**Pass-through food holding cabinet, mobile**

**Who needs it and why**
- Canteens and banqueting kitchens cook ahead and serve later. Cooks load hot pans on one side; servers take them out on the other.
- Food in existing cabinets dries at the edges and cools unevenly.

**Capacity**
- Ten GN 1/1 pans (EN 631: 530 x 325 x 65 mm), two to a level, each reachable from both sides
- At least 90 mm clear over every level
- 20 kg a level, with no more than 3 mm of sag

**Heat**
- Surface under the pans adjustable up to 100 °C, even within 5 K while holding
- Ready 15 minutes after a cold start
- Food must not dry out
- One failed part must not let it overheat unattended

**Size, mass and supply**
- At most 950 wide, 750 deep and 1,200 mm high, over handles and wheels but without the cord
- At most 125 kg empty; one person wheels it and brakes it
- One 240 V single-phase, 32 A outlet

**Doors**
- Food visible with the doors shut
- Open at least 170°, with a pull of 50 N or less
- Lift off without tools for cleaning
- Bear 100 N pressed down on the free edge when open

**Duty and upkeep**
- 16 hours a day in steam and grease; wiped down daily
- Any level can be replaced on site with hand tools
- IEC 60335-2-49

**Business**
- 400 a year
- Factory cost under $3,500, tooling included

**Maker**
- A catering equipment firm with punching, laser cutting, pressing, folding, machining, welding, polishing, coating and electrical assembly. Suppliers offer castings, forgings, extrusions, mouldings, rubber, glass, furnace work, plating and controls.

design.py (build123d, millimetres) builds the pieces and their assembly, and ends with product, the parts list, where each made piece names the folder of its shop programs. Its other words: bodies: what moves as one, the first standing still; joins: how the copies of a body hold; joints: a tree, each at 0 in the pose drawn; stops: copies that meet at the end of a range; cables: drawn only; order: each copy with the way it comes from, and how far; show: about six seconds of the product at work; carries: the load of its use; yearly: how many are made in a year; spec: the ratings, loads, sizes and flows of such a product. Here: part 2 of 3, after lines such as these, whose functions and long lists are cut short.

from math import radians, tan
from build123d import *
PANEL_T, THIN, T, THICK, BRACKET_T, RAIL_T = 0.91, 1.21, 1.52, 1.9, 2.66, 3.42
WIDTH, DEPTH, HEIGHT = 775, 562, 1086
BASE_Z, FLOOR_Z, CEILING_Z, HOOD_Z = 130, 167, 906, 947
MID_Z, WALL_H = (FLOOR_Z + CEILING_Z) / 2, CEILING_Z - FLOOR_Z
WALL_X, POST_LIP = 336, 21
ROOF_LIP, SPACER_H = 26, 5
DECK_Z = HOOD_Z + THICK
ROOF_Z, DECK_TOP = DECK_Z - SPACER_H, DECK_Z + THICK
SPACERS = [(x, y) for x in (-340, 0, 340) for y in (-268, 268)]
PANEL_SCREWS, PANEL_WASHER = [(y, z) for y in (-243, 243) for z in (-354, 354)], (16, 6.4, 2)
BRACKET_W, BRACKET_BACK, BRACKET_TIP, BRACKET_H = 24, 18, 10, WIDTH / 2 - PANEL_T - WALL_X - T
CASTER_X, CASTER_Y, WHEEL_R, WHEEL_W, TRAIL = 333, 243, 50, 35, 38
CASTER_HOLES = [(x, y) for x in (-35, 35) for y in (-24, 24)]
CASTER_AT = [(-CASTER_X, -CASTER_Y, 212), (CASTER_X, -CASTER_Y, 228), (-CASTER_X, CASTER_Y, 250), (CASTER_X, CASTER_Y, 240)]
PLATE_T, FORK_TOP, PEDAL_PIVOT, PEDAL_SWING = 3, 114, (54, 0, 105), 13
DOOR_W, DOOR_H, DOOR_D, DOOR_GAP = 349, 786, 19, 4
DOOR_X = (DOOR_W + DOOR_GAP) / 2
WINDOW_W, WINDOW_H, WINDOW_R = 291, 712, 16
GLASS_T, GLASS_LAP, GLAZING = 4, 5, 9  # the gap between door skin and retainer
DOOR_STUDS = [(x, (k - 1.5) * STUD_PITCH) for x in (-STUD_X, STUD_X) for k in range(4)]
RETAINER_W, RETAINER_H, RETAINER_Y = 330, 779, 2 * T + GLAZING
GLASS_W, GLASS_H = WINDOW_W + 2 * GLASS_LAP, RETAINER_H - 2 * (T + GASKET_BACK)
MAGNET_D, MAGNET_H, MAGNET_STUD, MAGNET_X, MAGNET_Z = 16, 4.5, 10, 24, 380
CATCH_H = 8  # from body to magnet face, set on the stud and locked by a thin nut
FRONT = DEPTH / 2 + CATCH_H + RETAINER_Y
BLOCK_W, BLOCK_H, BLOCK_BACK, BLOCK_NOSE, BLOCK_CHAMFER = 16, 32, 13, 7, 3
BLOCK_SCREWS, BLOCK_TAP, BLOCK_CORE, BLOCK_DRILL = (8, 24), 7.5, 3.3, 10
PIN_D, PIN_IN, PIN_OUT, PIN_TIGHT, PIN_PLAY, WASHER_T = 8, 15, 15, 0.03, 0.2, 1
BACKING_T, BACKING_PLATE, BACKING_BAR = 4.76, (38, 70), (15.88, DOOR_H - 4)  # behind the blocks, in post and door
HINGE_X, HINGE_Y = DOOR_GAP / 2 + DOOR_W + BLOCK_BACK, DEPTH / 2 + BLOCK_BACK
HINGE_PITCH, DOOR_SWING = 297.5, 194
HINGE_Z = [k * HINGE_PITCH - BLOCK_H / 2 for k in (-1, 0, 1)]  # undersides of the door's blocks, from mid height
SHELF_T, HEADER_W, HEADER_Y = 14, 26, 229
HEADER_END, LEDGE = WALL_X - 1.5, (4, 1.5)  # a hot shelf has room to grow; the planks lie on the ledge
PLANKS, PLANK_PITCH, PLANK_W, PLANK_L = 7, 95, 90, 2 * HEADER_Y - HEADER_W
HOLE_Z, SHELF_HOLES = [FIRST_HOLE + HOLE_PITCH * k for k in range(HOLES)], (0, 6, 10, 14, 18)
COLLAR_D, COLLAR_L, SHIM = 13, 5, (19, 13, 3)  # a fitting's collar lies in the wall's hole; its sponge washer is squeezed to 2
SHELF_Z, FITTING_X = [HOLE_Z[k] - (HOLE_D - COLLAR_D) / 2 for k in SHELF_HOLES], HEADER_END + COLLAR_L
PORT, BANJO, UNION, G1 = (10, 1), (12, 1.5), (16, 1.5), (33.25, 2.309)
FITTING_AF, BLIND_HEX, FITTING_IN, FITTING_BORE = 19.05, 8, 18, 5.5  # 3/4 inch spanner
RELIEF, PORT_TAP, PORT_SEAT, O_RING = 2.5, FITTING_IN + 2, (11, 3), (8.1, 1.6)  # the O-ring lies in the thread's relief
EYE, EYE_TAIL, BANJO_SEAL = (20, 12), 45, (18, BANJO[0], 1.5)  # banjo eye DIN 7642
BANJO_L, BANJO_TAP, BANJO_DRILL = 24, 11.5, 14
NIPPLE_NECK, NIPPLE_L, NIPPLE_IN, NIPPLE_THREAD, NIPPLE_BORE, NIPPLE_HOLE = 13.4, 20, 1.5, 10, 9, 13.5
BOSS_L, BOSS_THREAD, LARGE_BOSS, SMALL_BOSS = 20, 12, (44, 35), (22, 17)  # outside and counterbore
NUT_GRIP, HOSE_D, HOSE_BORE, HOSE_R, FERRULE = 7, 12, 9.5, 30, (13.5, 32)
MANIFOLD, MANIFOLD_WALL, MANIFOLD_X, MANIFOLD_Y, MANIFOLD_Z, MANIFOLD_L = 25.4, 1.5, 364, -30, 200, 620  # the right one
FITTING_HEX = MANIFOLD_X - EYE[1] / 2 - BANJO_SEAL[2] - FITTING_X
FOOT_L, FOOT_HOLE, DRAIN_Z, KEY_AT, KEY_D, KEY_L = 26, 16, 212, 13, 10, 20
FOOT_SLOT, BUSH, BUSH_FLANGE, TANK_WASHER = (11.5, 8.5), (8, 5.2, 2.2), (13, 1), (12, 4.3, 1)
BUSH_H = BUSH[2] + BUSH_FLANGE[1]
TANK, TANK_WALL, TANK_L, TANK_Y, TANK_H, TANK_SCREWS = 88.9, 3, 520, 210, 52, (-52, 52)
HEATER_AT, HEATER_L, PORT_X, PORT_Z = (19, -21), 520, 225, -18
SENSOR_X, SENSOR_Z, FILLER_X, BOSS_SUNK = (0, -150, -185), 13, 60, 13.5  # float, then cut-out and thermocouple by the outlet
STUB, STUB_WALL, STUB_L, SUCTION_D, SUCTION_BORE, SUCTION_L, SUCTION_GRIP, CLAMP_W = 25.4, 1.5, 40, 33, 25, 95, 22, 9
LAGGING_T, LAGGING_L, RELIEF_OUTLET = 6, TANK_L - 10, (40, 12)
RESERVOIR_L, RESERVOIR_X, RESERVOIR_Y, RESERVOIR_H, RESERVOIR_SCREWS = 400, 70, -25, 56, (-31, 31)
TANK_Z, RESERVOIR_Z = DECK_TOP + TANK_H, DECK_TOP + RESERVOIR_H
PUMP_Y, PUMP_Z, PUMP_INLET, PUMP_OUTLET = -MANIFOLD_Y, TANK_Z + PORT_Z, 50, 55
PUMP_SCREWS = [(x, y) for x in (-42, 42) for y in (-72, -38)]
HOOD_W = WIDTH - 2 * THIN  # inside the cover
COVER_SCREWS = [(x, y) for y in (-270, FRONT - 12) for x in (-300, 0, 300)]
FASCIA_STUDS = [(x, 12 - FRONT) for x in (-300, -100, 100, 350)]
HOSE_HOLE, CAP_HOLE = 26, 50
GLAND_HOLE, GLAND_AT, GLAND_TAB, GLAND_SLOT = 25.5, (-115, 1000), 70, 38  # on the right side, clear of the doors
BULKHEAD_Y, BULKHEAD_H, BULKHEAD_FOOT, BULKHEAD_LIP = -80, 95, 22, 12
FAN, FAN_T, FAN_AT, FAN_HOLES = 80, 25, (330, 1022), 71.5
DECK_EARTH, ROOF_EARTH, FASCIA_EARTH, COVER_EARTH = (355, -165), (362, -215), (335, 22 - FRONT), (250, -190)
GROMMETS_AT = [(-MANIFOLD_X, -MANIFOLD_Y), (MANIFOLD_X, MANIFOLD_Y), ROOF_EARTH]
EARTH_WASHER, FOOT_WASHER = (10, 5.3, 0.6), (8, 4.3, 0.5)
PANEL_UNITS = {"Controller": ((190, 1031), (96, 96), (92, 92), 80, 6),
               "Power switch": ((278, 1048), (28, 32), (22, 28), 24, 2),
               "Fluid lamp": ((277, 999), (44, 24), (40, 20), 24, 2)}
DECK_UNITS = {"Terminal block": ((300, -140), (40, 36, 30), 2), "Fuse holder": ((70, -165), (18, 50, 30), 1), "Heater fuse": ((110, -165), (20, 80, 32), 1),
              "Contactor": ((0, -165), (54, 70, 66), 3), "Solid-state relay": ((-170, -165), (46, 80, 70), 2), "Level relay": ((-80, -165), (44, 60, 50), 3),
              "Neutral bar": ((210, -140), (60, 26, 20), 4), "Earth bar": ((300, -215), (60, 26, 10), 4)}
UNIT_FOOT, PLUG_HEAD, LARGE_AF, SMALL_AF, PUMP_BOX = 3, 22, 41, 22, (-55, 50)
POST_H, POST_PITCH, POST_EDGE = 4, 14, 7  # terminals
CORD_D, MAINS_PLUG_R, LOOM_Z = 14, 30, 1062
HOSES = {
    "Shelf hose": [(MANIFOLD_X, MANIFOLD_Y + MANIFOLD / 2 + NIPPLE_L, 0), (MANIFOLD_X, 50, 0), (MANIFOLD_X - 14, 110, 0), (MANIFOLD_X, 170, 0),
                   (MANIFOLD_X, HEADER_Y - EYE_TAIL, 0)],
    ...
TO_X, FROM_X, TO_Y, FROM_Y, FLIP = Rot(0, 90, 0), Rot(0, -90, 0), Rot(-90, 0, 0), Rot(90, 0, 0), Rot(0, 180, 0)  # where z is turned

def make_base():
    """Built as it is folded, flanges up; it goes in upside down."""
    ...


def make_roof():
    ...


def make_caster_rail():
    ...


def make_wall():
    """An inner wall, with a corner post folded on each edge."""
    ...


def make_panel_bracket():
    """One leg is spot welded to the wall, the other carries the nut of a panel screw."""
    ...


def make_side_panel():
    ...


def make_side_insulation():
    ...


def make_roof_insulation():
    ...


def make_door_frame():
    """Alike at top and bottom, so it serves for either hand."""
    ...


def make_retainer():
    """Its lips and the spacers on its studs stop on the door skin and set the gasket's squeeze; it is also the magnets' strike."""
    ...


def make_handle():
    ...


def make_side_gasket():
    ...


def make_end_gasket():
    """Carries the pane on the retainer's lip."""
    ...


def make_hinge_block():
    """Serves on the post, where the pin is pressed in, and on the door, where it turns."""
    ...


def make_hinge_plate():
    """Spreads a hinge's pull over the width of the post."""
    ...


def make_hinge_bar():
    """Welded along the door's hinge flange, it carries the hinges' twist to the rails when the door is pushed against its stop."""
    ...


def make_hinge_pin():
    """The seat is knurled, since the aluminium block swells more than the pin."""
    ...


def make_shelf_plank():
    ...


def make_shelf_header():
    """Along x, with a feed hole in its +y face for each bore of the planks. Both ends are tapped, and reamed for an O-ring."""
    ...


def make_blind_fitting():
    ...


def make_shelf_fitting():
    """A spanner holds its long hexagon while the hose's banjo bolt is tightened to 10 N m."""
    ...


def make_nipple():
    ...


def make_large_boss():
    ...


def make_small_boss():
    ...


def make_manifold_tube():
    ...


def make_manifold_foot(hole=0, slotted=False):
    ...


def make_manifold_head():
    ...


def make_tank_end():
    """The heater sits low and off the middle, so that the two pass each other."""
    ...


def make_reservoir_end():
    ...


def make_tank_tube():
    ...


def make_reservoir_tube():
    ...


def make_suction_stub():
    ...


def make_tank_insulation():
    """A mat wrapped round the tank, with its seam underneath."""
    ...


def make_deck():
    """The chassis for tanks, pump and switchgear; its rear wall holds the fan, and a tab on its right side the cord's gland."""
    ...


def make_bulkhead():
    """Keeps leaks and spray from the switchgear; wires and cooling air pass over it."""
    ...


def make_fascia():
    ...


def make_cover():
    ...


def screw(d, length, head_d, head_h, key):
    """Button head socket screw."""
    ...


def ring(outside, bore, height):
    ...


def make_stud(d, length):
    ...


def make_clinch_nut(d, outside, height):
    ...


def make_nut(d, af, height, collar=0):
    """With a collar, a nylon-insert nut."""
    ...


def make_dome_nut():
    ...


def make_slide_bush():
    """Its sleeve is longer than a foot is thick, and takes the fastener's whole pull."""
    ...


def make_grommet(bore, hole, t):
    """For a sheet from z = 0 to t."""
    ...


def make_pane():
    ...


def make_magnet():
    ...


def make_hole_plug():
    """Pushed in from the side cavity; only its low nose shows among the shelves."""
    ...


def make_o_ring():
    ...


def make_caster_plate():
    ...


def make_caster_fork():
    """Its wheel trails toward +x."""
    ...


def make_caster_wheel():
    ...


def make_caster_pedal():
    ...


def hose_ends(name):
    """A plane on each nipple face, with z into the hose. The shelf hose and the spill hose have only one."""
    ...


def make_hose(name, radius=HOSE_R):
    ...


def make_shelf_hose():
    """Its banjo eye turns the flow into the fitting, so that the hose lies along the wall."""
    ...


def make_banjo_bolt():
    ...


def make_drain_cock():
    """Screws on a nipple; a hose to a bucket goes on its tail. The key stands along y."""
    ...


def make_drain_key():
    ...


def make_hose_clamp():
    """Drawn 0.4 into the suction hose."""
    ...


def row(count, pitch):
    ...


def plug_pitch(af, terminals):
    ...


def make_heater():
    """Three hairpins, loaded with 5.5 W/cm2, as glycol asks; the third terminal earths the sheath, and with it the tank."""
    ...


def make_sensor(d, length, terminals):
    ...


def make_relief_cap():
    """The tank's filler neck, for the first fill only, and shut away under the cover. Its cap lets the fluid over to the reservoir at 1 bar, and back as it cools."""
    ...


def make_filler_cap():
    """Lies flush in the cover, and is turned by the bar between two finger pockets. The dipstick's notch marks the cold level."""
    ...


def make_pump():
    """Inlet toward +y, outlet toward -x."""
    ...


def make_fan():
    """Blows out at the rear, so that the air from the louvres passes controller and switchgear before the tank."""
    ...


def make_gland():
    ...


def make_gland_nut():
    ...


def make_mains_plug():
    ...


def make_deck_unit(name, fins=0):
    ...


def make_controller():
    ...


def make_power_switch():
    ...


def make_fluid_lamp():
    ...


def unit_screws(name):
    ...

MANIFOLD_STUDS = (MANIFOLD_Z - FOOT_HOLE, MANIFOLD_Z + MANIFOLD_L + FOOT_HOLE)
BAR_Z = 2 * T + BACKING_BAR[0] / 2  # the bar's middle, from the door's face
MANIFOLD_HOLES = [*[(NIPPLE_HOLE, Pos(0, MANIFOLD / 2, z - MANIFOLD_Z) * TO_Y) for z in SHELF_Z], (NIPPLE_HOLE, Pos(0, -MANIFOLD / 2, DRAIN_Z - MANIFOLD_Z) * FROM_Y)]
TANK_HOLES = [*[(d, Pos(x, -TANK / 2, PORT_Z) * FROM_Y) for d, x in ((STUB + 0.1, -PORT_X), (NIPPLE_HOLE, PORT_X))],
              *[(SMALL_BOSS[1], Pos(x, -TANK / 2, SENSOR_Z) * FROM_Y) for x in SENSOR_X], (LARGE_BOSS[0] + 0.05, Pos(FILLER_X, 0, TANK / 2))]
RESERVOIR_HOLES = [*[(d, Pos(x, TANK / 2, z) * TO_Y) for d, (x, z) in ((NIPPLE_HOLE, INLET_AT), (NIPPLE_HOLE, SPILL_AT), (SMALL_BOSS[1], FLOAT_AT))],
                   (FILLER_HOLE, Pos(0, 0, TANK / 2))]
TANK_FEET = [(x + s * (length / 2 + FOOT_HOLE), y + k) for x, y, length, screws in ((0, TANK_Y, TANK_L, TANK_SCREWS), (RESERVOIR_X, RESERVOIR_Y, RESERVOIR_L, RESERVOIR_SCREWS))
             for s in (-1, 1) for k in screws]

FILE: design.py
UNIT_FEET = [(x - PORT_X, y + PUMP_Y) for x, y in PUMP_SCREWS] + [(at[0] + x, at[1] + y) for name, (at, *_) in DECK_UNITS.items() for x, y in unit_screws(name)]
FAN_SCREWS = [(x, y) for x in row(2, FAN_HOLES) for y in row(2, FAN_HOLES)]  # an 80 mm fan's standard square

# ---------------------------------------------------------------- places; the body is alike when turned half round
SIDES = [Rot(0, 0, 0), Rot(0, 0, 180)]
HANDS = [(side, hand) for side in SIDES for hand in (-1, 1)]
DOORS = [side * Pos(hand * DOOR_X, -FRONT, MID_Z) * TO_Y * Rot(0, 0, 90 + 90 * hand) for side, hand in HANDS]
HINGES = [(side * Pos(hand * HINGE_X, -HINGE_Y, MID_Z + z), hand) for side, hand in HANDS for z in HINGE_Z]
POST_BLOCKS = [at * Pos(0, 0, -WASHER_T) * FLIP for at, _ in HINGES]
DOOR_BLOCKS = [at * Rot(0, 0, 90 * hand) for at, hand in HINGES]
CATCHES = [side * Pos(hand * MAGNET_X, -DEPTH / 2, MID_Z + z) * FROM_Y for z in (-MAGNET_Z, MAGNET_Z) for side, hand in HANDS]
GLASS = [door * Pos(0, 0, T + GLAZING / 2) for door in DOORS]
PANELS = [side * Pos(WIDTH / 2, 0, MID_Z) * FROM_X for side in SIDES]
BRACKETS = [side * Pos(WALL_X + T, y, MID_Z + z) * Rot(90 if y > 0 else -90, 0, 0) * TO_X for side in SIDES for y, z in PANEL_SCREWS]
CASTERS = [Pos(x, y, 0) * Rot(0, 0, angle) for x, y, angle in CASTER_AT]
CASTER_STUDS = [Pos(x + u, y + v, BASE_Z) * FLIP for x, y, _ in CASTER_AT for u, v in CASTER_HOLES]
FITTINGS = [side * Pos(FITTING_X, y, z) * TO_X for y in (HEADER_Y, -HEADER_Y) for side in SIDES for z in SHELF_Z]  # the first ten take hoses
EYES = [side * Pos(MANIFOLD_X, HEADER_Y, z) * TO_X for side in SIDES for z in SHELF_Z]
MANIFOLDS = [side * Pos(MANIFOLD_X, MANIFOLD_Y, MANIFOLD_Z) for side in SIDES]
DRAINS = [m * MANIFOLD_HOLES[-1][1] * Pos(0, 0, NIPPLE_L) for m in MANIFOLDS]
DRAIN_KEYS = [d * Pos(0, 0, KEY_AT) * TO_Y for d in DRAINS]
AT_TANK, AT_RESERVOIR, AT_PUMP = Pos(0, TANK_Y, TANK_Z), Pos(RESERVOIR_X, RESERVOIR_Y, RESERVOIR_Z), Pos(-PORT_X, PUMP_Y, PUMP_Z)
AT_SUCTION = AT_PUMP * Pos(0, PUMP_INLET - SUCTION_GRIP + SUCTION_L, 0) * FROM_Y
HEATER_BOSSES = [AT_TANK * side * Pos(-TANK_L / 2 - THICK, *HEATER_AT) * FROM_X for side in SIDES]
TANK_SEATS, RESERVOIR_SEATS = [AT_TANK * at for _, at in TANK_HOLES], [AT_RESERVOIR * at for _, at in RESERVOIR_HOLES]
ON_BOSS, AT_NECK = Pos(0, 0, BOSS_L), TANK_SEATS[5] * Pos(0, 0, -BOSS_SUNK)
FLOAT_SEATS = [TANK_SEATS[2], RESERVOIR_SEATS[2]]
AT_FAN, AT_GLAND = Pos(FAN_AT[0], FRONT - THICK, FAN_AT[1]) * FROM_Y, Pos(HOOD_W / 2, *GLAND_AT) * TO_X
AT_PLUG = Pos(300, 470, MAINS_PLUG_R) * FROM_X
FIXED_FEET, SLIDING_FEET, RESERVOIR_FEET = TANK_FEET[:2], TANK_FEET[2:4], TANK_FEET[4:]  # the tank is clamped at the pump's end
FEET = [Pos(x, y, DECK_TOP + t) for feet, t in ((FIXED_FEET, THICK + TANK_WASHER[2]), (SLIDING_FEET, BUSH_H), (RESERVOIR_FEET, THICK), (UNIT_FEET, UNIT_FOOT)) for x, y in feet]
BUSHES = [*[side * Pos(WALL_X + T, MANIFOLD_Y, MANIFOLD_STUDS[1]) * TO_X for side in SIDES], *[Pos(x, y, DECK_TOP) for x, y in SLIDING_FEET]]
EARTH_STUDS = [Pos(*DECK_EARTH, DECK_Z), Pos(*ROOF_EARTH, CEILING_Z), Pos(*FASCIA_EARTH, HEIGHT - THIN) * FLIP, Pos(*COVER_EARTH, HEIGHT) * FLIP]
EARTH_SEATS = [stud * Pos(0, 0, t) for stud, t in zip(EARTH_STUDS, (THICK, T, THICK, THIN))]
ON_DECK = {name: Pos(*unit[0], DECK_TOP) for name, unit in DECK_UNITS.items()}
IN_FASCIA = {name: Pos(unit[0][0], -FRONT, unit[0][1]) * FROM_Y for name, unit in PANEL_UNITS.items()}

if __name__ == "__main__":
    def at(places, piece):
        return [place * piece for place in places]

    def m4(length):
        return screw(4, length, 7.6, 2.2, 2.5)

    assembly = Compound(children=[
        Pos(0, 0, FLOOR_Z) * FLIP * make_base(),  # Base-1
        Pos(0, 0, CEILING_Z) * make_roof(),  # Roof-1
        *at([side * Pos(WALL_X, 0, MID_Z) for side in SIDES], make_wall()),  # Wall
        *at([side * Pos(CASTER_X, 0, BASE_Z) for side in SIDES], make_caster_rail()),  # Caster rail
        *at(BRACKETS, make_panel_bracket()),  # Panel bracket
        *at([b * Pos(0, 0, BRACKET_H - BRACKET_T) * FLIP for b in BRACKETS], make_clinch_nut(6, 11, 4)),  # Bracket nut
        *at(PANELS, make_side_panel()),  # Side panel
        *at([p * Pos(0, 0, PANEL_T) for p in PANELS], make_side_insulation()),  # Side insulation
        *at([b * Pos(0, 0, BRACKET_H + PANEL_T) for b in BRACKETS], ring(*PANEL_WASHER)),  # Panel washer
        *at([b * Pos(0, 0, BRACKET_H + PANEL_T + PANEL_WASHER[2]) for b in BRACKETS], screw(6, 12, 10.5, 3.3, 4)),  # Panel screw
        Pos(0, 0, CEILING_Z + T) * make_roof_insulation(),  # Roof insulation-1
        *at([Pos(x, y, 0) for x, y, _ in CASTER_AT], make_caster_plate()),  # Caster plate
        *at(CASTERS, make_caster_fork()),  # Caster fork
        *at([c * Pos(TRAIL, 0, WHEEL_R) * TO_Y for c in CASTERS], make_caster_wheel()),  # Caster wheel
        *at([c * Pos(PEDAL_PIVOT) for c in CASTERS[:2]], make_caster_pedal()),  # Caster pedal
        *at([c * Pos(0, 0, -RAIL_T) for c in CASTER_STUDS], make_stud(6, 15)),  # Caster stud
        *at([c * Pos(0, 0, PLATE_T) for c in CASTER_STUDS], make_nut(6, 10, 5.2, 1.8)),  # Caster nut
        *at(DOORS, make_door_frame()),  # Door frame
        *at([d * Pos(WINDOW_W / 2 + T, 0, 0) * Rot(180, 0, 0) for d in DOORS], make_handle()),  # Handle

        *at([d * Pos(T - DOOR_W / 2, 0, BAR_Z) * TO_X for d in DOORS], make_hinge_bar()),  # Hinge bar
        *at(GLASS, make_pane()),  # Pane
        *at([g * Rot(0, 0, a) * Pos(0, -GLASS_W / 2, 0) * TO_X for g in GLASS for a in (90, 270)], make_side_gasket()),  # Side gasket
        *at([g * Rot(0, 0, a) * Pos(0, -GLASS_H / 2, 0) * TO_X for g in GLASS for a in (0, 180)], make_end_gasket()),  # End gasket
        *at([d * Pos(0, 0, RETAINER_Y) * FLIP for d in DOORS], make_retainer()),  # Retainer

        *at([d * Pos(x, y, RETAINER_Y) * FLIP for d in DOORS for x, y in DOOR_STUDS], make_stud(4, 16)),  # Door stud
        *at([d * Pos(x, y, T) for d in DOORS for x, y in DOOR_STUDS], ring(6, 4.2, GLAZING)),  # Door spacer
        *at([d * Pos(x, y, 0) * FLIP for d in DOORS for x, y in DOOR_STUDS], make_dome_nut()),  # Dome nut
        *at(DOOR_BLOCKS + POST_BLOCKS, make_hinge_block()),  # Hinge block
        *at([b * Pos(0, BLOCK_BACK + T, BLOCK_H / 2) * TO_Y for b in POST_BLOCKS], make_hinge_plate()),  # Hinge plate
        *at([b * Pos(0, BLOCK_BACK + T + BACKING_T, z) * TO_Y for b in DOOR_BLOCKS + POST_BLOCKS for z in BLOCK_SCREWS], m4(12)),  # Hinge screw
        *at([b * FLIP for b in POST_BLOCKS], make_hinge_pin()),  # Hinge pin
        *at([b * FLIP for b in POST_BLOCKS], ring(14, PIN_D + 0.2, WASHER_T)),  # Hinge washer
        *at([c * Pos(0, 0, CATCH_H - MAGNET_H) for c in CATCHES], make_magnet()),  # Magnet
        *at(CATCHES, make_nut(4, 7, 2.2)),  # Magnet lock nut
        *at([c * Pos(0, 0, -T) * FLIP for c in CATCHES], make_clinch_nut(4, 7.9, 2)),  # Magnet nut
        *at([Pos(0, 0, z) * side * Pos(0, -HEADER_Y, 0) for z in SHELF_Z for side in SIDES], make_shelf_header()),  # Shelf header
        *at([Pos(x, 0, z) * FROM_Y for z in SHELF_Z for x in row(PLANKS, PLANK_PITCH)], make_shelf_plank()),  # Shelf plank
        *at(FITTINGS[:10], make_shelf_fitting()),  # Shelf fitting
        *at(FITTINGS[10:], make_blind_fitting()),  # Blind fitting
        *at([f * FLIP for f in FITTINGS], ring(*SHIM)),  # Shelf shim
        *at([f * Pos(0, 0, -COLLAR_L - RELIEF / 2) for f in FITTINGS], make_o_ring()),  # Port O-ring
        *at([side * Pos(WALL_X + T, s * HEADER_Y, z) * TO_X for side in SIDES for s in (-1, 1) for k, z in enumerate(HOLE_Z) if k not in SHELF_HOLES], make_hole_plug()),  # Hole plug
        *at([side * Pos(0, 0, z) for side in SIDES for z in SHELF_Z], make_shelf_hose()),  # Shelf hose
        *at([e * face * Pos(0, 0, EYE[1] / 2) for face in (FLIP, Pos()) for e in EYES], ring(*BANJO_SEAL)),  # Banjo seal
        *at([e * Pos(0, 0, EYE[1] / 2 + BANJO_SEAL[2]) for e in EYES], make_banjo_bolt()),  # Banjo bolt
        *at(MANIFOLDS, make_manifold_tube()),  # Manifold tube
        *at([m * Rot(180, 0, 0) for m in MANIFOLDS], make_manifold_foot()),  # Manifold foot
        *at([m * Pos(0, 0, MANIFOLD_L) for m in MANIFOLDS], make_manifold_head()),  # Manifold head
        *at([m * seat for m in MANIFOLDS for _, seat in MANIFOLD_HOLES]
            + [m * Pos(0, 0, MANIFOLD_L + THICK) for m in MANIFOLDS] + TANK_SEATS[1:2] + RESERVOIR_SEATS[:2], make_nipple()),  # Nipple
        *at(DRAINS, make_drain_cock()),  # Drain cock
        *at(DRAIN_KEYS, make_drain_key()),  # Drain key
        *at([side * Pos(WALL_X, MANIFOLD_Y, z) * TO_X for side in SIDES for z in MANIFOLD_STUDS], make_stud(5, 12)),  # Manifold stud
        *at(BUSHES, make_slide_bush()),  # Slide bush
        *at([side * Pos(WALL_X + T + t, MANIFOLD_Y, z) * TO_X for side in SIDES for z, t in zip(MANIFOLD_STUDS, (THICK, BUSH_H))], make_nut(5, 8, 4.7, 1.5)),  # Manifold nut
        *at([Pos(x, y, ROOF_Z - T) * FLIP for x, y in SPACERS], make_clinch_nut(5, 8.7, 2)),  # Roof nut
        *at([Pos(x, y, ROOF_Z) for x, y in SPACERS], ring(12, 5.3, SPACER_H)),  # Deck spacer
        *at([Pos(x, y, DECK_TOP) for x, y in SPACERS], screw(5, 12, 9.5, 2.75, 3)),  # Deck screw
        Pos(0, 0, DECK_Z) * make_deck(),  # Deck-1
        Pos(0, BULKHEAD_Y, DECK_TOP) * make_bulkhead(),  # Bulkhead-1
        Pos(0, -FRONT, HOOD_Z) * make_fascia(),  # Fascia-1
        *at([Pos(x, y, HOOD_Z) for x, y in FASCIA_STUDS], make_stud(4, 10)),  # Fascia stud
        *at([Pos(x, y, DECK_TOP) for x, y in FASCIA_STUDS], make_nut(4, 7, 3.2, 1.8)),  # Fascia nut
        *at([Pos(x, y, DECK_Z) * FLIP for x, y in TANK_FEET + UNIT_FEET], make_clinch_nut(4, 7.9, 2)),  # Deck nut
        *at([Pos(x, y, DECK_Z) for x, y in GROMMETS_AT], make_grommet(HOSE_D, HOSE_HOLE, THICK)),  # Deck grommet
        Pos(0, 0, HEIGHT) * make_cover(),  # Cover-1
        *at([Pos(x, y, HEIGHT) for x, y in COVER_SCREWS], m4(6)),  # Cover screw
        *at([Pos(x, y, HEIGHT - THIN - THICK) * FLIP for x, y in COVER_SCREWS], make_clinch_nut(4, 7.9, 2)),  # Cover nut
        Pos(RESERVOIR_X, RESERVOIR_Y, HEIGHT - THIN) * make_grommet(LARGE_BOSS[0] + 1, CAP_HOLE, THIN),  # Cover grommet-1
        AT_TANK * make_tank_tube(),  # Tank tube-1
        AT_TANK * make_tank_insulation(),  # Tank insulation-1
        TANK_SEATS[0] * Pos(0, 0, -TANK_WALL) * make_suction_stub(),  # Suction stub-1
        *at([AT_TANK * side * Pos(-TANK_L / 2, 0, 0) * FROM_X for side in SIDES], make_tank_end()),  # Tank end
        AT_RESERVOIR * make_reservoir_tube(),  # Reservoir tube-1
        *at([AT_RESERVOIR * side * Pos(-RESERVOIR_L / 2, 0, 0) * FROM_X for side in SIDES], make_reservoir_end()),  # Reservoir end
        *at([*HEATER_BOSSES, AT_NECK, RESERVOIR_SEATS[3]], make_large_boss()),  # Large boss
        *at([*TANK_SEATS[2:5], RESERVOIR_SEATS[2]], make_small_boss()),  # Small boss
        *at([Pos(x, y, DECK_TOP + THICK) for x, y in FIXED_FEET], ring(*TANK_WASHER)),  # Tank washer
        *at(FEET, ring(*FOOT_WASHER)),  # Foot washer
        *at([f * Pos(0, 0, FOOT_WASHER[2]) for f in FEET[:len(TANK_FEET)]], m4(8)),  # Tank screw
        *at([b * ON_BOSS * Rot(0, 0, 90) for b in HEATER_BOSSES], make_heater()),  # Heater
        *at([seat * ON_BOSS for seat in FLOAT_SEATS], make_sensor(13, 80, 3)),  # Float switch
        TANK_SEATS[3] * ON_BOSS * make_sensor(6, 65, 2),  # Cut-out-1
        TANK_SEATS[4] * ON_BOSS * make_sensor(4, 65, 2),  # Thermocouple-1
        AT_NECK * ON_BOSS * make_relief_cap(),  # Relief cap-1
        RESERVOIR_SEATS[3] * ON_BOSS * make_filler_cap(),  # Filler cap-1
        AT_PUMP * make_pump(),  # Pump-1
        AT_SUCTION * ring(SUCTION_D, SUCTION_BORE, SUCTION_L),  # Suction hose-1
        *at([AT_SUCTION * Pos(0, 0, z) for z in (6, SUCTION_L - CLAMP_W - 6)], make_hose_clamp()),  # Hose clamp
        make_hose("Delivery hose"),  # Delivery hose-1
        make_hose("Return hose"),  # Return hose-1
        make_hose("Overflow hose"),  # Overflow hose-1
        make_hose("Spill hose"),  # Spill hose-1
        ON_DECK["Terminal block"] * make_deck_unit("Terminal block"),  # Terminal block-1
        ON_DECK["Fuse holder"] * make_deck_unit("Fuse holder"),  # Fuse holder-1
        ON_DECK["Heater fuse"] * make_deck_unit("Heater fuse"),  # Heater fuse-1
        ON_DECK["Contactor"] * make_deck_unit("Contactor"),  # Contactor-1
        ON_DECK["Solid-state relay"] * make_deck_unit("Solid-state relay", fins=10),  # Solid-state relay-1
        ON_DECK["Level relay"] * make_deck_unit("Level relay"),  # Level relay-1
        ON_DECK["Neutral bar"] * make_deck_unit("Neutral bar"),  # Neutral bar-1
        ON_DECK["Earth bar"] * make_deck_unit("Earth bar"),  # Earth bar-1
        *at([f * Pos(0, 0, FOOT_WASHER[2]) for f in FEET[len(TANK_FEET):]], m4(8)),  # Unit screw
        IN_FASCIA["Controller"] * make_controller(),  # Controller-1
        IN_FASCIA["Power switch"] * make_power_switch(),  # Power switch-1
        IN_FASCIA["Fluid lamp"] * make_fluid_lamp(),  # Fluid lamp-1
        AT_FAN * make_fan(),  # Fan-1
        *at([AT_FAN * Pos(x, y, -THICK) * FLIP for x, y in FAN_SCREWS], screw(4.8, 13, 9.1, 4, 3)),  # Fan screw
        AT_GLAND * make_gland(),  # Cord gland-1
        AT_GLAND * Pos(0, 0, -THICK) * FLIP * make_gland_nut(),  # Gland nut-1
        AT_PLUG * make_mains_plug(),  # Mains plug-1
        *at(EARTH_STUDS, make_stud(5, 12)),  # Earth stud
        *at(EARTH_SEATS, ring(*EARTH_WASHER)),  # Earth washer
        *at([e * Pos(0, 0, EARTH_WASHER[2]) for e in EARTH_SEATS], make_nut(5, 8, 4.7)),  # Earth nut
    ])


# ---------------------------------------------------------------- product
def made(material, finish, *names, **more):
    return {name: {"folder": name.lower().replace(" ", "_"), "material": material, "finish": finish, **more} for name in names}


def thread(size, male, start, end):
    return {"male": male, "d": size[0], "pitch": size[1], "from": list(start), "to": list(end)}


def bought(name, finish, material, grams, *threads, **more):
    return {"bought": name, "finish": finish, "material": material, "grams": grams, **({"threads": list(threads)} if threads else {}), **more}


def standard(material, sizes):
    return {name: {"bought": size, "finish": STEEL, "material": material} for name, size in sizes.items()}


def of(name, count, unit=0):
    """Names of the copies that belong to one of several like units."""
    return [f"{name}-{unit * count + k + 1}" for k in range(count)]


def put(copies, way, travel=30):
    return {"put": copies if isinstance(copies, list) else [copies], "from": list(way), "travel": travel}


def bring(copies, *moves):
    """Its way in, as (direction, length) moves from its place outward."""
    return {"put": copies, "path": [[length * v for v in direction] for direction, length in moves]}


def group(name, first, *steps):
    return {"group": name, "steps": [{"put": [first]}, *steps]}


def way(place, sign=1):
    return [round(sign * v, 6) for v in Plane(place).z_dir]


ABOVE, BELOW, AHEAD, BEHIND, RIGHT, LEFT = (0, 0, 1), (0, 0, -1), (0, -1, 0), (0, 1, 0), (1, 0, 0), (-1, 0, 0)
OUT, IN, TURNED = (RIGHT, LEFT), (LEFT, RIGHT), (BEHIND, AHEAD)
STEEL, BRUSHED, ALUMINIUM, SATIN = "stainless steel", "brushed stainless steel", "aluminium 6063-T6", "anodised aluminium"
CASTER = "swivel caster 100 x 35, plate 92 x 64, 100 kg"
COCK = "drain cock DN5 with union nut M16x1.5 and hose tail 10, 150 C"
HOSE_KINDS = {"Shelf hose": "banjo eye 12 and cone union M16x1.5", "Spill hose": "one cone union M16x1.5"}
PORT_THREAD = thread(PORT, True, (0, 0, -COLLAR_L - RELIEF), (0, 0, -COLLAR_L - FITTING_IN))
G1_PLUG, UNION_PLUG = [thread(size, True, (0, 0, 0), (0, 0, -BOSS_THREAD)) for size in (G1, UNION)]
DOOR_NAMES = ["front left door", "front right door", "rear right door", "rear left door"]

pieces = {
    **made("stainless steel 304", BRUSHED, "Base", "Roof", "Wall", "Caster rail", "Panel bracket", "Side panel", "Door frame", "Handle", "Deck", "Cover",
           "Hinge plate", "Hinge bar", "Manifold tube", "Manifold foot", "Manifold head", "Tank tube", "Tank end", "Reservoir tube", "Reservoir end",
           "Nipple", "Large boss", "Small boss", "Suction stub", "Bulkhead"),
    **made("stainless steel 304", "#4a1f27 paint", "Fascia"),
    **made("stainless steel 430", BRUSHED, "Retainer"),
    **made("felt", "light grey felt", "Side insulation", "Roof insulation", "Tank insulation"),  # glass-fibre needle felt
    **made("silicone", "black rubber", "Side gasket", "End gasket"),
    **made(ALUMINIUM, SATIN, "Hinge block", "Shelf plank"),
    **made(ALUMINIUM, SATIN, "Shelf header", threads=[thread(PORT, False, (s * HEADER_END, 0, 0), (s * (HEADER_END - PORT_TAP), 0, 0)) for s in (-1, 1)]),
    **made("stainless steel 303", STEEL, "Hinge pin"),
    **made("stainless steel 303", STEEL, "Shelf fitting", threads=[PORT_THREAD, thread(BANJO, False, (0, 0, FITTING_HEX), (0, 0, FITTING_HEX - BANJO_TAP))]),
    **made("stainless steel 303", STEEL, "Blind fitting", threads=[PORT_THREAD]),
    # Clinch parts are of hardened stainless, so that they bite into 304
    **standard("stainless steel 420", {
        "Bracket nut": "CLINCH M6", "Roof nut": "CLINCH M5", "Magnet nut": "CLINCH M4", "Deck nut": "CLINCH M4", "Cover nut": "CLINCH M4",
        "Caster stud": "STUD M6x15", "Door stud": "STUD M4x16", "Fascia stud": "STUD M4x10", "Manifold stud": "STUD M5x12", "Earth stud": "STUD M5x12"}),

    **standard("stainless steel 304", {
        "Hinge screw": "ISO7380 M4x12", "Deck screw": "ISO7380 M5x12", "Panel screw": "ISO7380 M6x12", "Dome nut": "DIN1587 M4",
        "Cover screw": "ISO7380 M4x6", "Tank screw": "ISO7380 M4x8", "Unit screw": "ISO7380 M4x8", "Fan screw": "TAPPING 4.8x13",
        "Caster nut": "ISO7040 M6", "Manifold nut": "ISO7040 M5", "Fascia nut": "ISO10511 M4", "Magnet lock nut": "ISO4035 M4", "Earth nut": "ISO4032 M5"}),
    "Hinge washer": bought("nylon thrust washer 14 x 8.2 x 1", "black plastic", "PA6", 0.12),
    "Foot washer": bought("toothed lock washer DIN 6798 A 4.3", STEEL, "stainless steel 304", 0.14),
    "Tank washer": bought("large washer ISO 7093, 12 x 4.3 x 1", STEEL, "stainless steel 304", 0.8),
    "Slide bush": bought("flanged stainless spacer 8 x 5.2 x 2.2, flange 13 x 1", STEEL, "stainless steel 304", 1.4),
    "Shelf shim": bought("silicone sponge washer 19 x 13 x 3", "black rubber", "silicone foam", 0.2),
    "Port O-ring": {"bought": "ORING 8.1x1.6", "finish": "black rubber", "material": "rubber EPDM"},
    "Banjo seal": bought("bonded seal M12, stainless with EPDM lip, 18 x 12 x 1.5", STEEL, "stainless steel 316", 1.4),
    "Banjo bolt": bought("banjo bolt M12x1.5 x 24", STEEL, "stainless steel 316", 25, thread(BANJO, True, (0, 0, 12 - BANJO_L), (0, 0, -BANJO_L))),
    "Drain cock": bought(COCK, STEEL, "stainless steel 316", 55, thread(UNION, False, (0, 0, 0), (0, 0, -NUT_GRIP))),

    "Drain key": bought(COCK, STEEL, "stainless steel 316", 14),
    "Suction hose": bought("fabric-reinforced silicone hose 25 x 33, 95 long, 180 C", "blue rubber", "silicone", 40),
    "Hose clamp": bought("worm-drive hose clamp DIN 3017, 25 to 40 x 9", STEEL, "stainless steel 304", 18),
    "Door spacer": bought("stainless spacer 6 x 4.2 x 9", STEEL, "stainless steel 304", 1),
    "Deck grommet": bought("slit silicone grommet, hole 26, bore 12", "black rubber", "silicone", 3),
    "Cover grommet": bought("silicone grommet, hole 50, bore 45", "black rubber", "silicone", 3.6),
    "Panel washer": bought("finishing washer 16 x 6.4 x 2", STEEL, "stainless steel 304", 2.6),
    "Earth washer": bought("toothed lock washer DIN 6798 A 5.3", STEEL, "stainless steel 304", 0.25),
    "Deck spacer": bought("stainless spacer 12 x 5.3 x 5", STEEL, "stainless steel 304", 3.6),
    "Pane": bought("toughened glass 301 x 773 x 4", "clear", "glass", 2330),
    "Magnet": bought("ferrite pot magnet 16 x 4.5 with M4 stud, 18 N", STEEL, "stainless steel 430", 7, thread((4, 0.7), True, (0, 0, 0), (0, 0, -MAGNET_STUD))),
    "Hole plug": bought("silicone blanking plug for a 14 hole", "black rubber", "silicone", 0.9),
    "Caster plate": bought(CASTER, "zinc steel", "mild steel S235", 200), "Caster fork": bought(CASTER, "zinc steel", "mild steel S235", 280),
    "Caster wheel": bought(CASTER, "#3c3c40 plastic", "PA6", 240), "Caster pedal": bought(CASTER, "zinc steel", "mild steel S235", 40),
    **{name: bought("convoluted PTFE hose DN10, stainless braid, " + HOSE_KINDS.get(name, "cone unions M16x1.5"), STEEL, "PTFE", round(45 + Polyline(*path).length / 8),
                    *[thread(UNION, False, end.origin, end.origin - end.z_dir * NUT_GRIP) for end in hose_ends(name)], flexible=True) for name, path in HOSES.items()},
    "Heater": bought("screw-plug immersion heater G1, 520 long, 240 V 3300 W, with gasket", STEEL, "stainless steel 316", 800, G1_PLUG),
    "Float switch": bought("float switch, changeover, 240 V 1 A, M16x1.5, with seal", STEEL, "stainless steel 316", 80, UNION_PLUG),
    "Cut-out": bought("manual-reset thermal cut-out 118 C, 240 V 10 A, M16x1.5, with seal", STEEL, "stainless steel 316", 60, UNION_PLUG),
    "Thermocouple": bought("thermocouple type J, M16x1.5, with seal and 0.8 m of silicone-insulated JX extension lead", STEEL, "stainless steel 316", 50, UNION_PLUG),
    "Relief cap": bought("filler neck G1 with gasket, swivel outlet, and pressure and vacuum relief cap, 1 bar", "brass", "brass CW617N", 260, G1_PLUG,
                         thread(UNION, True, (0, -RELIEF_OUTLET[0], RELIEF_OUTLET[1]), (0, 10 - RELIEF_OUTLET[0], RELIEF_OUTLET[1]))),
    "Filler cap": bought("filler plug G1 with dipstick and gasket", "black plastic", "PA6-GF30", 25, G1_PLUG),
    "Pump": bought("circulator pump 240 V 60 W, 10 l/min, 140 C, suction spigot 25, delivery M16x1.5", "brass", "brass CW617N", 1400,
                   thread(UNION, True, (-PUMP_OUTLET, 0, 0), (10 - PUMP_OUTLET, 0, 0))),
    "Terminal block": bought("terminal block, 2 poles, 600 V 50 A", "grey plastic", "PA6 V0", 65),
    "Neutral bar": bought("neutral terminal block, 8 linked ways, 63 A", "blue plastic", "PA6 V0", 55),
    "Earth bar": bought("earth terminal bar, 8 ways of 10 mm2", "brass", "brass CW617N", 150),
    "Level relay": bought("relay with 5 s on-delay, coil 240 V 2 VA, changeover contact 16 A", "grey plastic", "PA6 V0", 90),
    "Fuse holder": bought("fuse holder with fuse 240 V 3 A", "black plastic", "PA6 V0", 30),
    "Heater fuse": bought("fuse holder with fuse 10 x 38, 240 V 32 A", "black plastic", "PA6 V0", 50),
    "Contactor": bought("contactor, 2 poles, 40 A, coil 240 V", "grey plastic", "PA6 V0", 300),
    "Solid-state relay": bought("solid-state relay 240 V 50 A on heat sink", "black plastic", "aluminium 6063-T6", 380),
    "Controller": bought("temperature controller 1/4 DIN with LED display, 240 V 5 W", "#151c1c plastic", "PC V0", 300),
    "Power switch": bought("rocker switch 240 V 16 A", "black plastic", "PA6 V0", 15),
    "Fluid lamp": bought("neon indicator lamp 240 V 0.5 W", "#2a0d12 plastic", "PC V0", 12),
    "Fan": bought("axial fan 80 x 25, 240 V 8 W", "black plastic", "PBT-GF30 V0", 150),
    "Cord gland": bought("cable gland M25 with strain relief", "black plastic", "PA6", 20, thread((25, 1.5), True, (0, 0, 0), (0, 0, -12))),
    "Mains plug": bought("industrial plug, 2 poles and earth, 240 V 32 A", "blue plastic", "PA6 V0", 220),
    "Gland nut": bought("gland lock nut M25", "black plastic", "PA6", 4, thread((25, 1.5), False, (0, 0, 0), (0, 0, 5))),
}

bodies, joints, stops, joins, order = {"cabinet": []}, [], [], [], []


def join(kind, piece, others):
    joins.extend([piece, other, kind] for other in others)


def hinge(name, on, copies, place, **more):
    bodies[name] = copies
    joints.append({"name": name, "type": "hinge", "on": on, "moves": name, "at": list(place.position), "axis": way(place), **more})


# Body: clinch parts are pressed in, then all is TIG welded; the brackets are spot welded
for pan, k in (("Base-1", 0), ("Roof-1", 1)):
    nuts = of("Magnet nut", 4, k)
    in_lips = [of("Roof nut", 6)[::2], of("Roof nut", 6)[1::2]] * k
    join("press", pan, sum(in_lips, nuts))
    join("weld", pan, of("Wall", 2))
    order.append(group(pan[:-2], pan, put(nuts[:2], BEHIND), put(nuts[2:], AHEAD),
                       *[bring(parts, (BELOW, 14), (inward, 40), (ABOVE, 50)) for parts, inward in zip(in_lips, TURNED)]))
join("weld", "Base-1", of("Caster rail", 2))
order.append({"put": ["@Base"]})
for s, rail in enumerate(of("Caster rail", 2)):
    studs = of("Caster stud", 4, 1 - s) + of("Caster stud", 4, 3 - s)
    join("press", rail, studs)
    order += [group(f"rail {s + 1}", rail, put(studs, ABOVE, 50)), put(f"@rail {s + 1}", BELOW, 50)]
for s, wall in enumerate(of("Wall", 2)):
    join("press", wall, of("Manifold stud", 2, s))
    join("weld", wall, of("Panel bracket", 4, s))
    for bracket, nut in zip(of("Panel bracket", 4, s), of("Bracket nut", 4, s)):
        join("press", bracket, [nut])
        order.append(group(bracket, bracket, put(nut, IN[s], 8)))
    order += [group(f"wall {s + 1}", wall, put(of("Manifold stud", 2, s), IN[s]), *[put(f"@{b}", OUT[s], 60) for b in of("Panel bracket", 4, s)]),
              put(f"@wall {s + 1}", ABOVE)]
join("press", "Roof-1", ["Earth stud-2"])
order += [group("earthed roof", "@Roof", put("Earth stud-2", BELOW)), put("@earthed roof", ABOVE)]

# Casters
for k, caster in enumerate(CASTERS):
    plate, fork, wheel, pedal = [f"Caster {part}-{k + 1}" for part in ("plate", "fork", "wheel", "pedal")]
    hinge(f"swivel {k + 1}", "cabinet", [fork], caster)
    hinge(f"wheel {k + 1}", f"swivel {k + 1}", [wheel], caster * Pos(TRAIL, 0, WHEEL_R) * TO_Y)
    if k < 2:
        hinge(f"brake {k + 1}", f"swivel {k + 1}", [pedal], caster * Pos(PEDAL_PIVOT) * TO_Y, range=[0, PEDAL_SWING], holds_by=[pedal, fork])
        stops.append({"joint": f"brake {k + 1}", "at": PEDAL_SWING, "between": [pedal, wheel]})
    order.append(put([plate, fork, wheel] + [pedal] * (k < 2), BELOW))
order += [bring(of("Caster nut", 16)[k::4], (BELOW, 8.8), (RIGHT, 2 * x), (BELOW, 130)) for k, (x, _) in enumerate(CASTER_HOLES)]

# Hinge halves and catches on the body
for block, pin in zip(of("Hinge block", 12, 1), of("Hinge pin", 12)):
    join("press", block, [pin])
    order.append(group(pin, block, put(pin, ABOVE, 20)))
for k, door in enumerate(DOORS):
    order += [*[put(f"@{pin}", way(door, -1)) for pin in of("Hinge pin", 3, k)],
              *[bring(parts, (way(door), 13), (ABOVE, 30), (way(door), 15), (way(door * FROM_X), 60)) for parts in (of("Hinge plate", 3, k), of("Hinge screw", 6, 4 + k))]]
    for n in (k + 1, k + 5):
        order += [group(f"catch {n}", f"Magnet-{n}", put(f"Magnet lock nut-{n}", way(door))), put(f"@catch {n}", way(door, -1))]
order.append(put(of("Hinge washer", 12), ABOVE, 20))

# Shelves: each is vacuum brazed in a jig, with foil between planks and headers, then aged and tested for leaks at 3 bar
for k in range(len(SHELF_Z)):
    front, rear = of("Shelf header", 2, k)
    for header in (front, rear):
        join("braze", header, of("Shelf plank", PLANKS, k))
    order += [group(f"shelf {k + 1}", front, put(of("Shelf plank", PLANKS, k), BEHIND), put(rear, BEHIND)), put(f"@shelf {k + 1}", AHEAD, 600)]

# The plumbing in the side walls; each fitting carries its washer and O-ring in with it
for k, name in enumerate(of("Shelf fitting", 10) + of("Blind fitting", 10)):
    order += [group(name, name, *[put(f"{part}-{k + 1}", way(FITTINGS[k], -1)) for part in ("Shelf shim", "Port O-ring")]), put(f"@{name}", way(FITTINGS[k]), 60)]
for s in (0, 1):
    tube, foot, head, riser = f"Manifold tube-{s + 1}", f"Manifold foot-{s + 1}", f"Manifold head-{s + 1}", f"Nipple-{13 + s}"
    *branches, drain = of("Nipple", 6, s)
    cock, key = f"Drain cock-{s + 1}", f"Drain key-{s + 1}"
    hinge(f"drain {s + 1}", "cabinet", [key], DRAIN_KEYS[s], range=[0, 90], holds_by=[key, cock])
    join("weld", tube, [foot, head, drain, *branches])
    join("weld", head, [riser])
    join("snap", f"Wall-{s + 1}", of("Hole plug", 32, s))
    order += [put(of("Hole plug", 32, s), OUT[s], 60),
              group(f"manifold {s + 1}", tube, put(branches, TURNED[s]), put(drain, TURNED[1 - s]), put(foot, BELOW), put(head, ABOVE), put(riser, ABOVE)),
              put(f"@manifold {s + 1}", OUT[s], 60), bring([f"Slide bush-{s + 1}"], (OUT[s], 11), (BEHIND, 40), (OUT[s], 60)),
              bring(of("Manifold nut", 2, s), (OUT[s], 9), (BEHIND, 40), (OUT[s], 60)),
              bring([cock, key], (TURNED[1 - s], 10), (OUT[s], 60)), put(of("Banjo seal", 5, s), OUT[s], 60),
              bring(of("Shelf hose", 5, s), (TURNED[s], 10), (OUT[s], 60)), put(of("Banjo seal", 5, 2 + s), OUT[s], 60), put(of("Banjo bolt", 5, s), OUT[s], 60)]

# Top housing
join("press", "Deck-1", ["Earth stud-1", *of("Deck nut", len(FEET)), *of("Cover nut", 3, 1)])
join("press", "Fascia-1", ["Earth stud-3", *of("Fascia stud", 4), *of("Cover nut", 3)])
join("press", "Cover-1", ["Earth stud-4"])
join("snap", "Deck-1", of("Deck grommet", 3))
join("weld", "Deck-1", ["Bulkhead-1"])  # spot welded, and sealed with a bead of silicone
join("snap", "Cover-1", ["Cover grommet-1"])
join("rests", "Roof insulation-1", ["Roof-1"])
join("snap", "Fascia-1", [f"{name}-1" for name in PANEL_UNITS])  # the controller is held by its own clamps from behind
join("weld", "Tank tube-1", [*of("Tank end", 2), "Suction stub-1", "Nipple-15", *of("Small boss", 3), "Large boss-3"])
join("weld", "Reservoir tube-1", [*of("Reservoir end", 2), "Nipple-16", "Nipple-17", "Small boss-4", "Large boss-4"])
join("glue", "Tank tube-1", ["Tank insulation-1"])
join("press", "Suction hose-1", ["Suction stub-1", "Pump-1"])  # pushed on, 0.4 tight, under its clamps
join("clamp", "Suction hose-1", of("Hose clamp", 2))
joins += [[end, seat, "weld"] for end, seat in zip(of("Tank end", 2), of("Large boss", 2))]
order += [
    put("Roof insulation-1", ABOVE, 60), put("Earth washer-2", ABOVE, 60), put("Earth nut-2", ABOVE, 60), put(of("Deck spacer", 6), ABOVE),
    group("fascia", "Fascia-1", put(of("Fascia stud", 4), BELOW), put("Earth stud-3", ABOVE),
          *[bring(parts, (BELOW, 12), (BEHIND, 60)) for parts in (of("Cover nut", 3), ["Earth washer-3"], ["Earth nut-3"])]),
    group("deck", "Deck-1", put("Bulkhead-1", ABOVE, 150), put(["Earth stud-1", *of("Deck nut", len(FEET))], BELOW), bring(of("Cover nut", 3, 1), (BELOW, 5), (AHEAD, 40), (ABOVE, 40)),
          bring(["@fascia"], (BELOW, 10), (AHEAD, 60)), bring(of("Fascia nut", 4), (ABOVE, 10), (BEHIND, 60), (ABOVE, 150))),
    put("@deck", ABOVE), *[bring(of("Deck screw", 6)[s::2], (ABOVE, 15), (TURNED[s], 40), (ABOVE, 150)) for s in (0, 1)],
    put("Fan-1", AHEAD), put(of("Fan screw", 4), BEHIND),
    put("Earth washer-1", ABOVE), put("Earth nut-1", ABOVE), put(of("Deck grommet", 3), ABOVE),
    *[group(f"tank end {s + 1}", f"Tank end-{s + 1}", put(f"Large boss-{s + 1}", IN[s])) for s in (0, 1)],
    group("tank", "Tank tube-1", put(["Suction stub-1", "Nipple-15", *of("Small boss", 3)], AHEAD), put("Large boss-3", ABOVE),
          *[put(f"@tank end {s + 1}", IN[s]) for s in (0, 1)], {"put": ["Tank insulation-1"], "in_place": "wound"}),
    group("reservoir", "Reservoir tube-1", put(["Nipple-16", "Nipple-17", "Small boss-4"], BEHIND), put("Large boss-4", ABOVE),
          *[put(f"Reservoir end-{s + 1}", IN[s]) for s in (0, 1)]),
    put("@tank", ABOVE, 150), put("@reservoir", ABOVE, 150), put("Heater-1", LEFT, HEATER_L + 20), put("Heater-2", RIGHT, HEATER_L + 20),
    bring(["Float switch-1", "Cut-out-1", "Thermocouple-1"], (AHEAD, 82), (ABOVE, 100)), bring(["Float switch-2"], (BEHIND, 82), (ABOVE, 120)),
    put("Relief cap-1", ABOVE), bring(["Suction hose-1"], (AHEAD, 30), (ABOVE, 150)),
    *[bring([clamp], (AHEAD, travel), (ABOVE, 150)) for clamp, travel in zip(of("Hose clamp", 2), (SUCTION_L, 20))],
    bring(["Pump-1"], (AHEAD, SUCTION_GRIP + 1), (ABOVE, 150)), put([f"{name}-1" for name in DECK_UNITS], ABOVE, 150),
    put(of("Tank washer", 2) + of("Slide bush", 2, 1), ABOVE), put(of("Foot washer", len(FEET)), ABOVE), put(of("Tank screw", len(TANK_FEET)) + of("Unit screw", len(UNIT_FEET)), ABOVE),
    {"put": [f"{name}-1" for name in list(HOSES)[1:]], "in_place": "threaded"},
    put([f"{name}-1" for name in PANEL_UNITS], AHEAD, 100), put("Cord gland-1", RIGHT), put("Gland nut-1", LEFT, 15),
    group("cover", "Cover-1", put(["Earth stud-4", "Cover grommet-1"], ABOVE), put("Earth washer-4", BELOW), put("Earth nut-4", BELOW)),
    put("@cover", ABOVE, 160), put([*of("Cover screw", 6), "Filler cap-1"], ABOVE, 110)]
for s in (0, 1):
    panel, mat = f"Side panel-{s + 1}", f"Side insulation-{s + 1}"
    join("glue", panel, [mat])
    order += [group(f"panel {s + 1}", panel, put(mat, IN[s])), put(f"@panel {s + 1}", OUT[s]),
              put(of("Panel washer", 4, s), OUT[s]), put(of("Panel screw", 4, s), OUT[s])]

# Doors: handle and hinge bar are TIG welded on, then the door is glazed and dropped on its pins.
# Each shuts on two magnets and opens against the corners of both base and roof; only the lower ones are named
for k, (name, door, (_, hand)) in enumerate(zip(DOOR_NAMES, DOORS, HANDS)):
    frame, handle, bar, pane, retainer = [f"{part}-{k + 1}" for part in ("Door frame", "Handle", "Hinge bar", "Pane", "Retainer")]
    gaskets, studs, nuts = of("Side gasket", 2, k) + of("End gasket", 2, k), of("Door stud", 8, k), of("Dome nut", 8, k)
    blocks, screws, spacers = of("Hinge block", 3, k), of("Hinge screw", 6, k), of("Door spacer", 8, k)
    hinge(name, "cabinet", [frame, handle, bar, pane, retainer, *gaskets, *studs, *spacers, *nuts, *blocks, *screws],
          HINGES[3 * k][0] * Rot(90 - 90 * hand, 0, 0), range=[0, DOOR_SWING], holds_by=[f"Magnet-{k + 1}", retainer], lifts_off=True)
    stops += [{"joint": name, "at": 0, "between": [retainer, f"Magnet-{k + 1}"]},
              {"joint": name, "at": DOOR_SWING, "between": [frame, "Base-1"]}]
    join("weld", frame, [handle, bar])
    join("press", retainer, studs)
    sides = [way(door * Rot(0, 0, a) * FROM_Y) for a in (90, 270, 0, 180)]
    order += [group(f"glass {k + 1}", pane, *[put(g, e) for g, e in zip(gaskets, sides)]),
              group(f"retainer {k + 1}", retainer, put(studs, way(door)), put(spacers, way(door, -1))),
              group(name, frame, put(handle, way(door, -1)), put(bar, way(door)), put(blocks, way(door * FROM_X)), put(screws, way(door * TO_X), 15),
                    put(f"@glass {k + 1}", way(door)), put(f"@retainer {k + 1}", way(door)), put(nuts, way(door, -1))),
              {**bring([f"@{name}"], (ABOVE, PIN_OUT), (way(door, -1), 80)), "turn": {"at": joints[-1]["at"], "axis": joints[-1]["axis"], "angle": 90}}]

order.append(put("Mains plug-1", ABOVE))


# Wiring: silicone-insulated, 6 mm2 for power and earth, 1 mm2 for the rest but the thermocouple, tied into a loom; ties and lugs are not drawn
def lugs(place, count, z, pitch=POST_PITCH):
    return [place * Pos(x, 0, z + POST_H) for x in row(count, pitch)]


def cable(d, colour, *stations):
    return {"d": d, "finish": f"{colour} rubber", "through": [["cabinet", list(point), list(heading)] for point, heading in stations]}


def wire(start, end, colour, d, *via):
    """From terminal to terminal, by way of the loom under the cover."""
    def lead(lug, toward):
        out = Vector(way(lug)[:2]) if way(lug)[2] == 0 else Vector(toward[:2]) - Vector(lug.position.X, lug.position.Y)
        return tuple(lug.position + 20 * out.normalized())[:2]

    loom = [lead(start, [*via, tuple(end.position)][0]), *via, lead(end, [tuple(start.position), *via][-1])]
    points = [start.position, *[Vector(x, y, LOOM_Z) for x, y in loom], end.position]
    headings = [way(start), *[Vector(b.X - a.X, b.Y - a.Y).normalized() for a, b in zip(points, points[2:])], way(end, -1)]
    return cable(d, colour, *zip(points, headings))


mains, fuse, heater_fuse, contactor, relay, level_relay, neutral_bar, earth_bar = [
    [lug for y in row(2, d - 2 * POST_EDGE) for lug in lugs(ON_DECK[name] * Pos(0, y), pairs, h)] for name, (_, (_, d, h), pairs) in DECK_UNITS.items()]
control, switch, lamp = [lugs(IN_FASCIA[name] * FLIP, count, depth) for name, (*_, depth, count) in PANEL_UNITS.items()]
left, right = [lugs(seat * ON_BOSS * Rot(0, 0, 90), 3, PLUG_HEAD, plug_pitch(LARGE_AF, 3)) for seat in HEATER_BOSSES]
level, reserve, cut_out, sensor = [lugs(seat * ON_BOSS, count, PLUG_HEAD, plug_pitch(SMALL_AF, count)) for seat, count in zip(FLOAT_SEATS + TANK_SEATS[3:5], (3, 3, 2, 2))]
pump, fan, earth = lugs(AT_PUMP * Pos(0, PUMP_BOX[0]), 3, PUMP_BOX[1]), lugs(AT_FAN, 2, FAN_T), [seat * Pos(0, 0, EARTH_WASHER[2]) for seat in EARTH_SEATS]
LIVE, NEUTRAL, EARTH, POWER, SIGNAL = "brown", "blue", "green", 5, 2.5
AISLE, FAR_LEFT, FAR_RIGHT = [(-70, -95), (-80, 60)], [(-200, -95), (-335, 150)], [(250, -95), (340, 130)]
cord_end = AT_GLAND * Pos(0, 0, -15) * FLIP
cables = [
    # Supply: the cord hangs down the right side. Live and neutral end on the terminal block, the earth on the deck's stud. No terminal takes over two wires
    cable(CORD_D, "black", (AT_PLUG.position, RIGHT), ((440, 330, 30), AHEAD), ((470, 100, 300), ABOVE), ((480, GLAND_AT[0], 900), ABOVE),
          ((AT_GLAND * Pos(0, 0, 30)).position, LEFT), (cord_end.position, LEFT)),
    *[wire(cord_end, lug, colour, POWER) for lug, colour in zip((*mains[2:], earth[0]), (LIVE, NEUTRAL, EARTH))],

    # Earth: deck, body, fascia and cover each have a stud on bare metal, and every wire a way of its own on the bar, which is screwed to the deck.
    # The cover's wire has a loop of slack, to lift it aside, which is not drawn
    *[wire(lug, stud, EARTH, POWER) for lug, stud in zip(earth_bar, earth)], wire(earth_bar[4], pump[2], EARTH, SIGNAL, (200, -100), (-150, -90)),
    wire(earth_bar[5], left[2], EARTH, POWER, (200, -105), *FAR_LEFT), wire(earth_bar[6], right[2], EARTH, POWER, FAR_RIGHT[1]),
    # Heaters: both poles pass the contactor, and the live one their fuse and the solid-state relay
    wire(mains[0], heater_fuse[1], LIVE, POWER), wire(heater_fuse[0], contactor[0], LIVE, POWER),
    wire(mains[1], contactor[1], NEUTRAL, POWER), wire(contactor[3], relay[3], LIVE, POWER),
    wire(relay[2], left[0], LIVE, POWER, *FAR_LEFT), wire(contactor[4], left[1], NEUTRAL, POWER, *FAR_LEFT),
    wire(relay[2], right[0], LIVE, POWER, *FAR_RIGHT), wire(contactor[4], right[1], NEUTRAL, POWER, *FAR_RIGHT),
    # Fuse and switch feed controller, fan, level relay and both floats; the small loads return by the neutral bar
    wire(mains[0], fuse[1], LIVE, SIGNAL), wire(fuse[0], switch[0], LIVE, SIGNAL, (130, -190), (250, -190)),
    wire(switch[1], control[0], LIVE, SIGNAL, (250, -185)), wire(control[0], fan[0], LIVE, SIGNAL, *FAR_RIGHT),
    wire(switch[1], level_relay[3], LIVE, SIGNAL, (250, -180)), wire(level_relay[3], level[0], LIVE, SIGNAL, *AISLE), wire(level[0], reserve[0], LIVE, SIGNAL),

    wire(mains[1], neutral_bar[0], NEUTRAL, POWER), wire(control[1], neutral_bar[1], NEUTRAL, SIGNAL), wire(lamp[1], neutral_bar[2], NEUTRAL, SIGNAL, (255, -195)),
    wire(contactor[2], neutral_bar[3], NEUTRAL, SIGNAL), wire(level_relay[1], neutral_bar[4], NEUTRAL, SIGNAL),
    wire(pump[1], neutral_bar[5], NEUTRAL, SIGNAL, (-150, -95)), wire(fan[1], neutral_bar[6], NEUTRAL, SIGNAL, *FAR_RIGHT[::-1]),
